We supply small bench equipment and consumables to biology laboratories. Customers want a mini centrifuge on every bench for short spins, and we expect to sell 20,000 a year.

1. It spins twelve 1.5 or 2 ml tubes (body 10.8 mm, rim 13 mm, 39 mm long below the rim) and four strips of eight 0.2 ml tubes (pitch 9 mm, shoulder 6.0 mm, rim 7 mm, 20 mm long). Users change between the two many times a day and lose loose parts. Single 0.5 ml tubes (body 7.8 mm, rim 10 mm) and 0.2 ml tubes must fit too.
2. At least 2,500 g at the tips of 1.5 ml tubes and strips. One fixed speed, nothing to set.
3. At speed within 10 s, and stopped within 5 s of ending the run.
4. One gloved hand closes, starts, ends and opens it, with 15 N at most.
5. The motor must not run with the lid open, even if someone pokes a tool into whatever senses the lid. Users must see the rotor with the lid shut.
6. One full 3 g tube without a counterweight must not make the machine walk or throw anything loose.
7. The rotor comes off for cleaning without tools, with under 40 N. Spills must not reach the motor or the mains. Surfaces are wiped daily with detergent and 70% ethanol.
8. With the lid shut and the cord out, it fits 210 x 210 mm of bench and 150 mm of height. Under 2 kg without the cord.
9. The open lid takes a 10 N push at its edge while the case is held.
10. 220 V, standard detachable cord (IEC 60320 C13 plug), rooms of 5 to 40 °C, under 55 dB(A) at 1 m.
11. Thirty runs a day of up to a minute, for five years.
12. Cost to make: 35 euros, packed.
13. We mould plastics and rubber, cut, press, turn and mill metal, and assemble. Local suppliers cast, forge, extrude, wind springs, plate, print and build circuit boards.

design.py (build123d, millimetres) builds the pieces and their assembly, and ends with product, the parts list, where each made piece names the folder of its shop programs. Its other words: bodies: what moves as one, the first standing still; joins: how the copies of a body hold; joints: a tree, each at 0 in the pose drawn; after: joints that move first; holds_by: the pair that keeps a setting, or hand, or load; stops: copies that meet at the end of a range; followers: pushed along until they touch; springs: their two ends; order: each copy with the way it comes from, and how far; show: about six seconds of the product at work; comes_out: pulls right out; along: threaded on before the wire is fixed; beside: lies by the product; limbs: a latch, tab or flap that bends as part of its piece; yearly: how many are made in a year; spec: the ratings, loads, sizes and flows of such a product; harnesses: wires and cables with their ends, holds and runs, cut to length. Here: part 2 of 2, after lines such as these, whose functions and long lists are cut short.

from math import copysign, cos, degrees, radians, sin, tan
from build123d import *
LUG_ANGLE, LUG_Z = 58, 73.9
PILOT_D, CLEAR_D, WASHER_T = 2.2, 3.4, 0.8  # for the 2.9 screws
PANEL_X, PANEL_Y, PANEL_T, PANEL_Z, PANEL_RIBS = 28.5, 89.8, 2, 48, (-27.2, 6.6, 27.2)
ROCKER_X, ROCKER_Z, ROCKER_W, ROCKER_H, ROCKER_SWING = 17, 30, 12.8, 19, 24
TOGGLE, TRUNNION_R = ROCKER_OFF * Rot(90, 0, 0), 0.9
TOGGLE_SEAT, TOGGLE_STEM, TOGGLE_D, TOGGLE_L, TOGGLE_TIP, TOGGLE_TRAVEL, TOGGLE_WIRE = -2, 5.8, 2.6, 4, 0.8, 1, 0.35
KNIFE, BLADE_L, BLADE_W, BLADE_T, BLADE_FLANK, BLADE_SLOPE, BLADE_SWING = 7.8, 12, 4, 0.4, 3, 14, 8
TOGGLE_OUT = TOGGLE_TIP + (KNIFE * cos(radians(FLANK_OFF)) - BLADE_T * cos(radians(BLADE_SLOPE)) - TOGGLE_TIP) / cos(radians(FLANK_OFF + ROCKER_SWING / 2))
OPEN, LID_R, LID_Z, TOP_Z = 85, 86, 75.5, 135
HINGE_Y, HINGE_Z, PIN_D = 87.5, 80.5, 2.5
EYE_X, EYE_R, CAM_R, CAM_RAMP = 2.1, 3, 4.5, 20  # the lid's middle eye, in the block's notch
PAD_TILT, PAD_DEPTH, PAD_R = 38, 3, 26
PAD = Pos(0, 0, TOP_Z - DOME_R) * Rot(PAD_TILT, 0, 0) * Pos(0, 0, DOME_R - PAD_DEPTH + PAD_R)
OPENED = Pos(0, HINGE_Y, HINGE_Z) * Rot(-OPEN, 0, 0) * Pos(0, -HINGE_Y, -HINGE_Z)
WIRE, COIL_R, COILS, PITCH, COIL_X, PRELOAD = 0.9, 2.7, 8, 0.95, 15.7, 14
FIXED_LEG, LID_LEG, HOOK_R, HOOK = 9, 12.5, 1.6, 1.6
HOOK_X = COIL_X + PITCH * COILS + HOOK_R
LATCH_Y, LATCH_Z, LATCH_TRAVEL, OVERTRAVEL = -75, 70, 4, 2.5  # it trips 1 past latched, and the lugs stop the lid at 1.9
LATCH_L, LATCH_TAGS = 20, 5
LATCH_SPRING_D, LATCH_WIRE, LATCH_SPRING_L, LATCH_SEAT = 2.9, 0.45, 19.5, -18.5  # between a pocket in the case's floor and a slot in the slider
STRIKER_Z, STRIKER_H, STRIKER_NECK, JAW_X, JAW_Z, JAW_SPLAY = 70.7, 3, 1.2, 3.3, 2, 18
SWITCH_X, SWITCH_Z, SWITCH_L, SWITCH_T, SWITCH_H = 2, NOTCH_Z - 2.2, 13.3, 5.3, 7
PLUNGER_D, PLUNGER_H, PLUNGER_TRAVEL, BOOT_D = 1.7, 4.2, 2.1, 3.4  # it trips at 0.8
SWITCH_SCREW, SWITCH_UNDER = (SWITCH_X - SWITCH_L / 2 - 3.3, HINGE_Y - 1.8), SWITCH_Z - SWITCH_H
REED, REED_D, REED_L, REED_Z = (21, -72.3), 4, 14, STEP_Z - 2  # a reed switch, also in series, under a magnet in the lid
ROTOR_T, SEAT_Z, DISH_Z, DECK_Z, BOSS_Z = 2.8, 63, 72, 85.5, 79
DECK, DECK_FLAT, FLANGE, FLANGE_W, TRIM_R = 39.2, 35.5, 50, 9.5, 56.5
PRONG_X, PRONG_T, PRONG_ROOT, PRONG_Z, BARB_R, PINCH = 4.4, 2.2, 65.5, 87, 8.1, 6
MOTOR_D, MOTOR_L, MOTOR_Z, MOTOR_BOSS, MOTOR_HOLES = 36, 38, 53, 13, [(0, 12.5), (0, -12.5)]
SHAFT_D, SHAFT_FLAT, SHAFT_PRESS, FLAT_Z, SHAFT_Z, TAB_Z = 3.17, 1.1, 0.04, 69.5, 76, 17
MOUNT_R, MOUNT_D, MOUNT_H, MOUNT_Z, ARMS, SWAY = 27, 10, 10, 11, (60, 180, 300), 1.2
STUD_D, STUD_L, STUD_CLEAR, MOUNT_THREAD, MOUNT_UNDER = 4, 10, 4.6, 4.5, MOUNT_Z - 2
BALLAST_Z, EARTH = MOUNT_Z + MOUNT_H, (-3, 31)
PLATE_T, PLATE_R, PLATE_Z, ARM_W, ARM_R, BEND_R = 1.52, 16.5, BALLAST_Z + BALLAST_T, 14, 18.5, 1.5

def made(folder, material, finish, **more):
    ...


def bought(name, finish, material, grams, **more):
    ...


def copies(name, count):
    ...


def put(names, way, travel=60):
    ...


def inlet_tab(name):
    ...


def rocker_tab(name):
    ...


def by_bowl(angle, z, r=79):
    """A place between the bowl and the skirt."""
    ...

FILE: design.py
def latch_tag(side):
    return {"on": "Latch case-1", "by": "solder", "at": [side * LATCH_TAGS / 2, LATCH_Y, LATCH_Z - LATCH_L - 3], "out": DOWN, "row": [1, 0, 0], "pitch": LATCH_TAGS}


def reed_lead(side):
    return {"on": "Reed switch-1", "by": "lead", "at": [REED[0] + 1.1 * side, REED[1], REED_Z - REED_L], "out": DOWN, "row": [1, 0, 0], "pitch": 2.2}


def taped(angle, z=44, r=72):
    return {"by": "tape", "on": "Housing-1", "at": by_bowl(angle, z, r), "along": by_bowl(angle + 90, 0)}


def on_toggle(depth):
    return list((TOGGLE * Pos(0, 0, depth)).position)


def act(name, joint, grip, at, by, curve):
    return {"act": name, "joint": joint, "from": curve[0][0], "to": curve[-1][0], "grip": grip, "at": at, "hold": "Housing-1", "by": by, "curve": curve, "source": "worked"}


UP, DOWN, FRONT, REAR = [0, 0, 1], [0, 0, -1], [0, -1, 0], [0, 1, 0]
LIFT = PRONG_Z + 1 - SEAT_Z
PLUNGED = round(SWITCH_Z + PLUNGER_H - HINGE_Z + CAM_R, 2)  # by the open lid's cam
PRESSED = round(OPEN + degrees((LID_Z - LUG_Z) / (HINGE_Y + LID_R * cos(radians(LUG_ANGLE - 1.7)))), 2)  # the lid lies on the lugs
SPRING_TIP = (OPENED * Pos(HOOK_X + HOOK, HINGE_Y - LID_LEG - HOOK_R, HINGE_Z + COIL_R)).position
PAD_AT = list((OPENED * PAD * Rot(-15, 0, 0) * Pos(0, 0, -PAD_R)).position)  # the pad's lower, flatter half
ROTOR_CORNER = [DECK_FLAT - 3, DECK_FLAT - 3]
ROTOR_FORCES = ["right prong", "left prong", ["Hub-1", "Rotor-1"]]
LID_FORCES = ["Right spring-1", "Left spring-1", "Latch spring-1", ["Lid switch plunger-1", "Lid-1"]]
ADAPTERS = copies("Large adapter", 2) + copies("Small adapter", 2)  # twelve of each and a mains cord come with it; one pair of each stands behind it
MOTOR = "brushed DC motor 36 x 38, 18 V 15 W 7000 rpm, knurled 3.17 shaft with a flat, side tabs, suppression capacitor"
LATCH = f"push-push door latch switch with jaws and a make contact 30 V 0.1 A, 4 mm stroke and 2.5 overtravel, 9 N; its compression spring {LATCH_WIRE} x {LATCH_SPRING_D}, free length 22.5, 22 active coils, 1.1 N/mm"
MICROSWITCH = "sealed long-stroke microswitch 13.3 x 5.3 x 7 with leads, break contact 24 V 1 A, 0.75 N"
MAINS_SWITCH = f"rocker switch 250 V 6 A, snap-in, 4 N; its compression spring {TOGGLE_WIRE} x {TOGGLE_D}, free length 8.5, 8 active coils, 1.7 N/mm"
LOCK_WASHER = "serrated lock washer DIN 6798 A4.3"
product = {
    "name": "Mini centrifuge, 7000 rpm, with 2-in-1 rotor",
    "yearly": 20000,
    "pieces": {
        "Housing": made("housing", "PP V0", "#f0eeee plastic"),
        "Base": made("base", "ABS V0", "#5c5f62 plastic"),
        "Label": made("label", "PET", "#464c56 plastic"),
        "Foot": made("foot", "rubber NBR", "black rubber"),
        "Lid": made("lid", "PC", "#6c8f9f clear plastic"),
        "Hinge pin": made("hinge_pin", "stainless steel 420", "stainless steel"),
        "Right spring": made("right_spring", "stainless spring steel 301", "stainless steel", flexible=True),
        "Left spring": made("left_spring", "stainless spring steel 301", "stainless steel", flexible=True),
        "Rotor": made("rotor", "PA6-GF30", "#222225 plastic"),
        "Hub": made("hub", "acetal (POM)", "#222225 plastic"),
        "Collar": made("collar", "rubber EPDM", "black rubber"),
        "Motor plate": made("motor_plate", "steel DC01", "zinc steel"),
        "Ballast": made("ballast", "mild steel S235", "zinc steel"),
        "Board": made("board", "FR4", "green"),
        "Large adapter": made("large_adapter", "PP", "#222225 plastic"),
        "Small adapter": made("small_adapter", "PP", "#222225 plastic"),
        "Motor": bought(MOTOR, "zinc steel", "steel", 160, threads=[{"male": False, "d": 3, "pitch": 0.5, "from": [*p, MOTOR_Z], "to": [*p, MOTOR_Z - 5]} for p in MOTOR_HOLES]),
        "Motor shaft": bought(MOTOR, "steel", "steel", 4),
        "Mount": bought("rubber-metal buffer 10 x 10, M4 stud and M4 thread, 45 Shore A, 30 N/mm, in shear 4.5 N/mm", "black rubber", "rubber NR", 3, threads=[
            {"male": False, "d": STUD_D, "pitch": 0.7, "from": [0, 0, 0], "to": [0, 0, MOUNT_THREAD]}, {"male": True, "d": STUD_D, "pitch": 0.7, "from": [0, 0, MOUNT_H], "to": [0, 0, MOUNT_H + STUD_L]}]),
        "Latch case": bought(LATCH, "black plastic", "acetal (POM)", 1.5),
        "Latch slider": bought(LATCH, "black plastic", "acetal (POM)", 0.6),
        "Latch spring": bought(LATCH, "stainless steel", "stainless spring steel 301", 0.23),
        "Latch jaw": bought(LATCH, "black plastic", "acetal (POM)", 0.05),
        "Lid switch": bought(MICROSWITCH, "black plastic", "PBT-GF30", 0.7),
        "Lid switch plunger": bought(MICROSWITCH, "black plastic", "acetal (POM)", 0.02),
        "Reed switch": bought("reed switch in a plastic sleeve 4 x 14 with leads, make contact 24 V 0.1 A, closes at 1 to 1.5 mT, opens at 0.5 mT or above", "black plastic", "PBT-GF30", 0.4),
        "Magnet": bought("neodymium disc magnet 4 x 3, N35, epoxy-coated, magnetised along its axis", "black plastic", "steel", 0.3),
        "Mains inlet": bought("IEC 60320 C14 inlet 250 V with fuse drawer and fuse T1A, snap-in", "black plastic", "PA6", 14),
        "Mains switch": bought(MAINS_SWITCH, "black plastic", "PA6", 4),
        "Rocker": bought(MAINS_SWITCH, "black plastic", "PA6", 1),
        "Rocker spring": bought(MAINS_SWITCH, "steel", "spring steel", 0.05),
        "Rocker plunger": bought(MAINS_SWITCH, "white plastic", "PA6", 0.02),
        "Contact blade": bought(MAINS_SWITCH, "silver", "brass C260", 0.16),
        "Case screw": {"bought": "TAPPING 2.9x13"},
        "Board screw": {"bought": "TAPPING 2.9x6.5"},
        "Switch screw": {"bought": "TAPPING 2.9x6.5"},
        "Switch washer": bought("large washer ISO 7093 M3", "zinc steel", "steel", 0.3),
        "Motor screw, thread lock": {"bought": "ISO7045 M3x5"},
        "Ballast screw, nylon patch": {"bought": "ISO7045 M4x6"},
        "Mount screw": {"bought": "ISO7045 M4x6"},  # it runs in freely, so that it leaves the buffer's rubber untwisted
        "Mount washer": bought(LOCK_WASHER, "zinc steel", "spring steel", 0.2),
        "Earth screw": {"bought": "ISO7045 M4x6"},
        "Earth washer": bought(LOCK_WASHER, "zinc steel", "spring steel", 0.2),
    },
    "bodies": {"frame": ["Base-1"], "lid": ["Lid-1", "Magnet-1"], "spindle": ["Motor shaft-1", "Hub-1"], "rotor": ["Rotor-1"],
               "slider": ["Latch slider-1"], "right jaw": ["Latch jaw-1"], "left jaw": ["Latch jaw-2"], "plunger": ["Lid switch plunger-1"], "rocker": ["Rocker-1"],
               "toggle": ["Rocker plunger-1"], "blade": ["Contact blade-1"]},
    "joins": [["Label-1", "Housing-1", "glue"], ["Reed switch-1", "Housing-1", "press"], ["Magnet-1", "Lid-1", "glue"], ["Hub-1", "Motor shaft-1", "press"], ["Hinge pin-1", "Housing-1", "press"],
              *[[piece, "Housing-1", "snap"] for piece in ("Collar-1", "Latch case-1")],
              *[[piece, "Base-1", "snap"] for piece in (*copies("Foot", 4), "Mains inlet-1", "Mains switch-1")]],
    "joints": [
        {"name": "lid", "type": "hinge", "on": "frame", "moves": "lid", "at": [0, HINGE_Y, HINGE_Z], "axis": [1, 0, 0], "range": [0, PRESSED], "holds_by": ["Latch jaw-1", "Lid-1"]},
        {"name": "spin", "type": "hinge", "on": "frame", "moves": "spindle", "at": [0, 0, MOTOR_Z], "axis": UP},
        # Pushed on or pulled off, the rotor bends the prongs aside; seated, it is pulled down by their barbs. With the prongs pinched it lifts freely
        {"name": "rotor lift", "type": "slide", "on": "spindle", "moves": "rotor", "at": [0, 0, SEAT_Z], "axis": UP, "range": [0, LIFT], "comes_out": True, "holds_by": "hand"},
        {"name": "latch", "type": "slide", "on": "frame", "moves": "slider", "at": [0, LATCH_Y, LATCH_Z], "axis": DOWN, "range": [0, LATCH_TRAVEL + OVERTRAVEL]},
        *[{"name": jaw, "type": "hinge", "on": "slider", "moves": jaw, "at": [s * JAW_X, LATCH_Y, LATCH_Z + JAW_Z], "axis": [0, -s, 0], "range": [0, JAW_SPLAY]} for jaw, s in (("right jaw", 1), ("left jaw", -1))],
        {"name": "lid switch", "type": "slide", "on": "frame", "moves": "plunger", "at": [0, HINGE_Y, SWITCH_Z], "axis": DOWN, "range": [-PLUNGED, PLUNGER_TRAVEL - PLUNGED]},
        {"name": "mains", "type": "hinge", "on": "frame", "moves": "rocker", "at": [ROCKER_X, PANEL_Y, ROCKER_Z], "axis": [1, 0, 0], "range": [0, ROCKER_SWING], "holds_by": ["Rocker plunger-1", "Contact blade-1"]},
        {"name": "toggle", "type": "slide", "on": "rocker", "moves": "toggle", "at": on_toggle(TOGGLE_STEM), "axis": list(-Plane(TOGGLE).z_dir), "range": [0, TOGGLE_TRAVEL]},
        {"name": "contact", "type": "hinge", "on": "frame", "moves": "blade", "at": [ROCKER_X, PANEL_Y - KNIFE, ROCKER_Z], "axis": [-1, 0, 0], "range": [0, BLADE_SWING], "holds_by": ["Rocker plunger-1", "Contact blade-1"]}],
    "limbs": [{"name": f"{side} prong", "of": "Hub-1", "box": [[x, -4, PRONG_ROOT + 0.2], [x + 5, 4, PRONG_Z + 1]], "at": [s * (PRONG_X + PRONG_T / 2), 0, PRONG_ROOT + 0.2], "axis": [0, -s, 0], "range": [0, PINCH]}
              for side, s, x in (("right", 1, 4), ("left", -1, -9))],
    "stops": [{"joint": "lid", "at": 0, "between": ["Lid-1", "Housing-1"]}, {"joint": "lid", "at": PRESSED, "between": ["Lid-1", "Housing-1"]},
              {"joint": "rotor lift", "at": 0, "between": ["Rotor-1", "Hub-1"]},
              *[{"joint": "latch", "at": end, "between": ["Latch slider-1", "Latch case-1"]} for end in (0, LATCH_TRAVEL + OVERTRAVEL)],
              *[{"joint": "mains", "at": end, "between": ["Rocker-1", "Mains switch-1"]} for end in (0, ROCKER_SWING)],
              *[{"joint": "contact", "at": end, "between": ["Contact blade-1", "Mains switch-1"]} for end in (0, BLADE_SWING)]],
    "followers": [{"joint": "latch", "between": ["Latch slider-1", "Lid-1"], "toward": -1},
                  *[{"joint": prong, "between": [prong, "Rotor-1"], "toward": -1} for prong in ("right prong", "left prong")],
                  {"joint": "toggle", "between": ["Rocker plunger-1", "Contact blade-1"], "toward": -1},
                  {"joint": "lid switch", "between": ["Lid switch plunger-1", "Lid-1"], "toward": -1},
                  *[{"joint": joint, "between": [jaw, "Latch case-1"], "toward": -1} for joint, jaw in zip(("right jaw", "left jaw"), copies("Latch jaw", 2))]],
    "springs": [{"copy": "Latch spring-1", "from": ["frame", [0, LATCH_Y, LATCH_Z + LATCH_SEAT]], "to": ["slider", [0, LATCH_Y, LATCH_Z + LATCH_SEAT + LATCH_SPRING_L]]},
                {"copy": "Rocker spring-1", "from": ["rocker", on_toggle(TOGGLE_SEAT)], "to": ["toggle", on_toggle(TOGGLE_OUT - TOGGLE_L)]},
                *[{"copy": f"{side} spring-1", "from": ["frame", [s * COIL_X, HINGE_Y + COIL_R, HINGE_Z - FIXED_LEG]], "to": ["lid", [s * SPRING_TIP.X, SPRING_TIP.Y, SPRING_TIP.Z]]} for side, s in (("Right", 1), ("Left", -1))]],
    "order": [
        {"put": ["Base-1"]}, put(copies("Foot", 4), DOWN),
        {"group": "drive", "steps": [{"put": ["Ballast-1"]}, put(["Motor plate-1"], UP), put(copies("Ballast screw, nylon patch", 3), UP), put(["Motor-1", "Motor shaft-1"], DOWN, 70),
                                     put(copies("Motor screw, thread lock", 2), UP), put(copies("Mount", 3), DOWN, 20)]},
        put(["@drive"], UP), put(copies("Mount washer", 3), DOWN), put(copies("Mount screw", 3), DOWN), put(["Board-1"], UP), put(copies("Board screw", 4), UP),
        put(["Mains inlet-1"], REAR), put(["Mains switch-1", "Rocker-1", "Rocker spring-1", "Rocker plunger-1", "Contact blade-1"], REAR), put(["Earth washer-1"], UP), put(["Earth screw-1"], UP),
        {"group": "top", "steps": [{"put": ["Housing-1"]}, put(["Collar-1"], UP), put(["Latch case-1", "Latch slider-1", "Latch spring-1", *copies("Latch jaw", 2)], UP), put(["Right spring-1", "Left spring-1"], UP),
                                   put(["Lid-1"], REAR), put(["Hinge pin-1"], [1, 0, 0], 70), put(["Magnet-1"], [0, -sin(radians(OPEN)), -cos(radians(OPEN))]),
                                   put(["Label-1"], FRONT), put(["Reed switch-1"], DOWN),
                                   put(["Lid switch-1", "Lid switch plunger-1"], DOWN), put(["Switch washer-1"], DOWN), put(["Switch screw-1"], DOWN)]},
        # The hub is pressed on last, against an anvil that reaches the shaft through the base. To open the case, the collar's lip strips over it
        put(["@top"], UP, 90), put(copies("Case screw", 4), DOWN), put(["Hub-1"], UP), put(["Rotor-1"], UP),
        put(ADAPTERS, UP)],
    "harnesses": [
        {"name": "Live link", "after": "Earth screw-1", "ends": {"fuse": inlet_tab("L"), "switch": rocker_tab("1")},
         "runs": [["fuse", 36, [4, 52, 33], "switch"]], "wires": [["L fused", "fuse.1", "switch.1", "AWG20 brown", 0.2]]},
        {"name": "Mains", "after": "Earth screw-1", "ends": {"switch": rocker_tab("2"), "inlet": inlet_tab("N"), "board": {"board": "Board-1", "ref": "J1"}},
         "holds": {"y": {"at": [42, 58, 35], "along": [1, 0, 0]}},
         "runs": [["switch", 34, [21, 58, 28], "y"], {"via": ["inlet", 75, [-14, 51, 29], [2, 50, 24], [18, 52, 31], [30, 55, 35], "y"], "cover": "sleeve"}, ["y", 31, [54, 57, 43], "board"]],
         "wires": [["L", "switch.1", "board.3", "AWG20 brown", 0.2], ["N", "inlet.1", "board.1", "AWG20 blue", 0.2]]},
        {"name": "Earth", "after": "Earth screw-1", "ends": {"inlet": inlet_tab("E"), "stud": {"on": "Earth screw-1", "by": "ring M4", "at": [*EARTH, PLATE_Z + WASHER_T], "out": [-1, 0, 0], "row": UP}},
         "runs": [["inlet", 42, [-14, 48, 39], [-22, 38, 39.5], "stud"]], "wires": [["PE", "inlet.1", "stud.1", "0.75 mm2 green-yellow", 0]]},
        {"name": "Motor", "after": "Mount-3",
         "ends": {"motor": {"on": "Motor-1", "by": "solder", "at": [0, -MOTOR_D / 2 - 3, TAB_Z], "out": FRONT, "row": [1, 0, 0], "pitch": 6}, "board": {"board": "Board-1", "ref": "J2", "after": "Board screw-4"}},
         "holds": {"post": {"by": "glue", "on": "Base-1", "at": [30, -52.6, 24], "along": [1, 0, 0.5], "after": "Board screw-4"}},
         "runs": [["motor", 60, [2, -40, 15], [12, -52, 17], "post", 33, [44, -53, 35], "board"]],
         "wires": [["MOTOR", "board.1", "motor.2", "AWG22 red", 0.8], ["GND", "board.2", "motor.1", "AWG22 black", 0.8]]},
        {"name": "Latch link", "after": "Switch screw-1", "ends": {"latch": latch_tag(1), "reed": reed_lead(-1)},
         "runs": [["latch", 42, by_bowl(-82, 39, 80), "reed"]], "wires": [["LATCHED", "latch.1", "reed.1", "AWG26 yellow", 0.01]]},
        {"name": "Interlock", "after": "Switch screw-1",
         "ends": {"latch": latch_tag(-1), "reed": reed_lead(1),
                  "switch": {"on": "Lid switch-1", "by": "lead", "at": [SWITCH_X + 2, HINGE_Y, SWITCH_UNDER], "out": DOWN, "row": [1, 0, 0], "pitch": 4},
                  "board": {"board": "Board-1", "ref": "J3", "after": "@top"}},
         "holds": {"hinge": taped(70, 54, 73.6), "rear": taped(30), "front": taped(-50)},
         "runs": [["switch", 36, by_bowl(83, 56), "hinge", 55, by_bowl(50, 52, 74), "rear", 85, by_bowl(15, 60), by_bowl(5, 62), "board"],
                  ["latch", 62, by_bowl(-82, 37, 75), by_bowl(-65, 42, 73), "front"], ["reed", 41, by_bowl(-66, 50, 77), "front"],
                  ["front", 105, by_bowl(-30, 56), by_bowl(-8, 60), "board"]],
         "wires": [["COIL", "board.1", "latch.1", "AWG26 yellow", 0.01], ["LINK", "board.2", "reed.1", "AWG26 yellow", 0.01],
                   ["LINK", "board.3", "switch.1", "AWG26 red", 0.01], ["GND", "board.4", "switch.2", "AWG26 black", 0.01]]}],
    "beside": ADAPTERS,
    # Switching off brakes the rotor under the shut lid. So does opening the lid, which has no standstill lock
    "show": [{"move": {"mains": ROCKER_SWING, "contact": BLADE_SWING}, "seconds": 0.3}, {"move": {"lid": PRESSED}, "seconds": 1.3}, {"move": {"lid": OPEN}, "seconds": 0.2},
             {"move": {"spin": 2160}, "seconds": 3}, {"move": {"mains": 0, "contact": 0}, "seconds": 0.3}, {"move": {"lid": PRESSED}, "seconds": 0.2}, {"move": {"lid": 0}, "seconds": 1}],
    # grams is without the cord, rcf at the tubes' tips. The wetted pieces meet spills and are wiped with mild detergent or ethanol, not with bleach
    "spec": {"size": [180, None, None], "grams": 1450, "volts": 220, "watts": 25, "rpm": 7000, "rcf": 3286, "range_c": [5, 40],
             "wetted": ["Rotor-1", "Hub-1", "Collar-1", "Lid-1", "Housing-1", "Large adapter-1", "Small adapter-1"], "meets": ["water", "ethanol"],
             "mates": [["Rotor-1", "tube 1.5 hole"], ["Rotor-1", "tube 2 hole"], ["Rotor-1", "tube 0.2 hole"], ["Rotor-1", "pitch 9"],
                       ["Large adapter-1", "tube 0.5 hole"], ["Small adapter-1", "tube 0.2 hole"]],
             "acts": [
                 act("switch on", "mains", "Rocker-1", [ROCKER_X, PANEL_Y + 4, ROCKER_Z + 5], ["Rocker spring-1", ["Rocker plunger-1", "Contact blade-1"]], [[0, 4], [10, 3], [13, 0], [15, -1], [23, -1.7], [ROCKER_SWING, 3]]),
                 act("snap rotor on", "rotor lift", "Rotor-1", [*ROTOR_CORNER, DECK_Z], ROTOR_FORCES, [[LIFT, -0.3], [8, -0.3], [3.5, 12], [3, 6], [0.8, 6], [0.5, -13], [0.05, -11], [0, 5]]),
                 {"act": "tube into hole", "mate": "tube 1.5", "hold": "Rotor-1", "by": ["sliding in the hole"], "curve": [[0, 0], [36, 0.1], [38, 1.5]], "source": "worked"},
                 {"act": "strip into its row", "mate": "tube 0.2", "hold": "Rotor-1", "by": ["sliding in eight holes"], "curve": [[0, 0], [12, 0.1], [19, 0.8], [20, 2]], "source": "worked"},
                 act("lid latch", "lid", "Lid-1", PAD_AT, LID_FORCES, [[0, 0.2], [40, 0.2], [83.5, 0.4], [83.7, 4.3], [OPEN, 8.8], [PRESSED, 11]]),
                 act("press to release the lid", "lid", "Lid-1", PAD_AT, LID_FORCES, [[OPEN, 8.8], [PRESSED, 11]]),
                 {"act": "tube from hole", "mate": "tube 1.5", "hold": "Rotor-1", "by": ["sliding in the hole"], "curve": [[0, 0.5], [2, 0.1], [38, 0.03]], "source": "worked"},
                 act("lift rotor off", "rotor lift", "Rotor-1", [*ROTOR_CORNER, DECK_Z - ROTOR_T], ROTOR_FORCES, [[0, 19], [0.15, 27], [0.55, 25], [0.9, 4.5], [2.5, 4.5], [4, 0.5], [LIFT, 0.35]]),
                 act("or pinch the prongs to free it", "right prong", "Hub-1", [7, 0, PRONG_Z - 2], ["right prong"], [[0, 0], [PINCH, 13]])]},
}
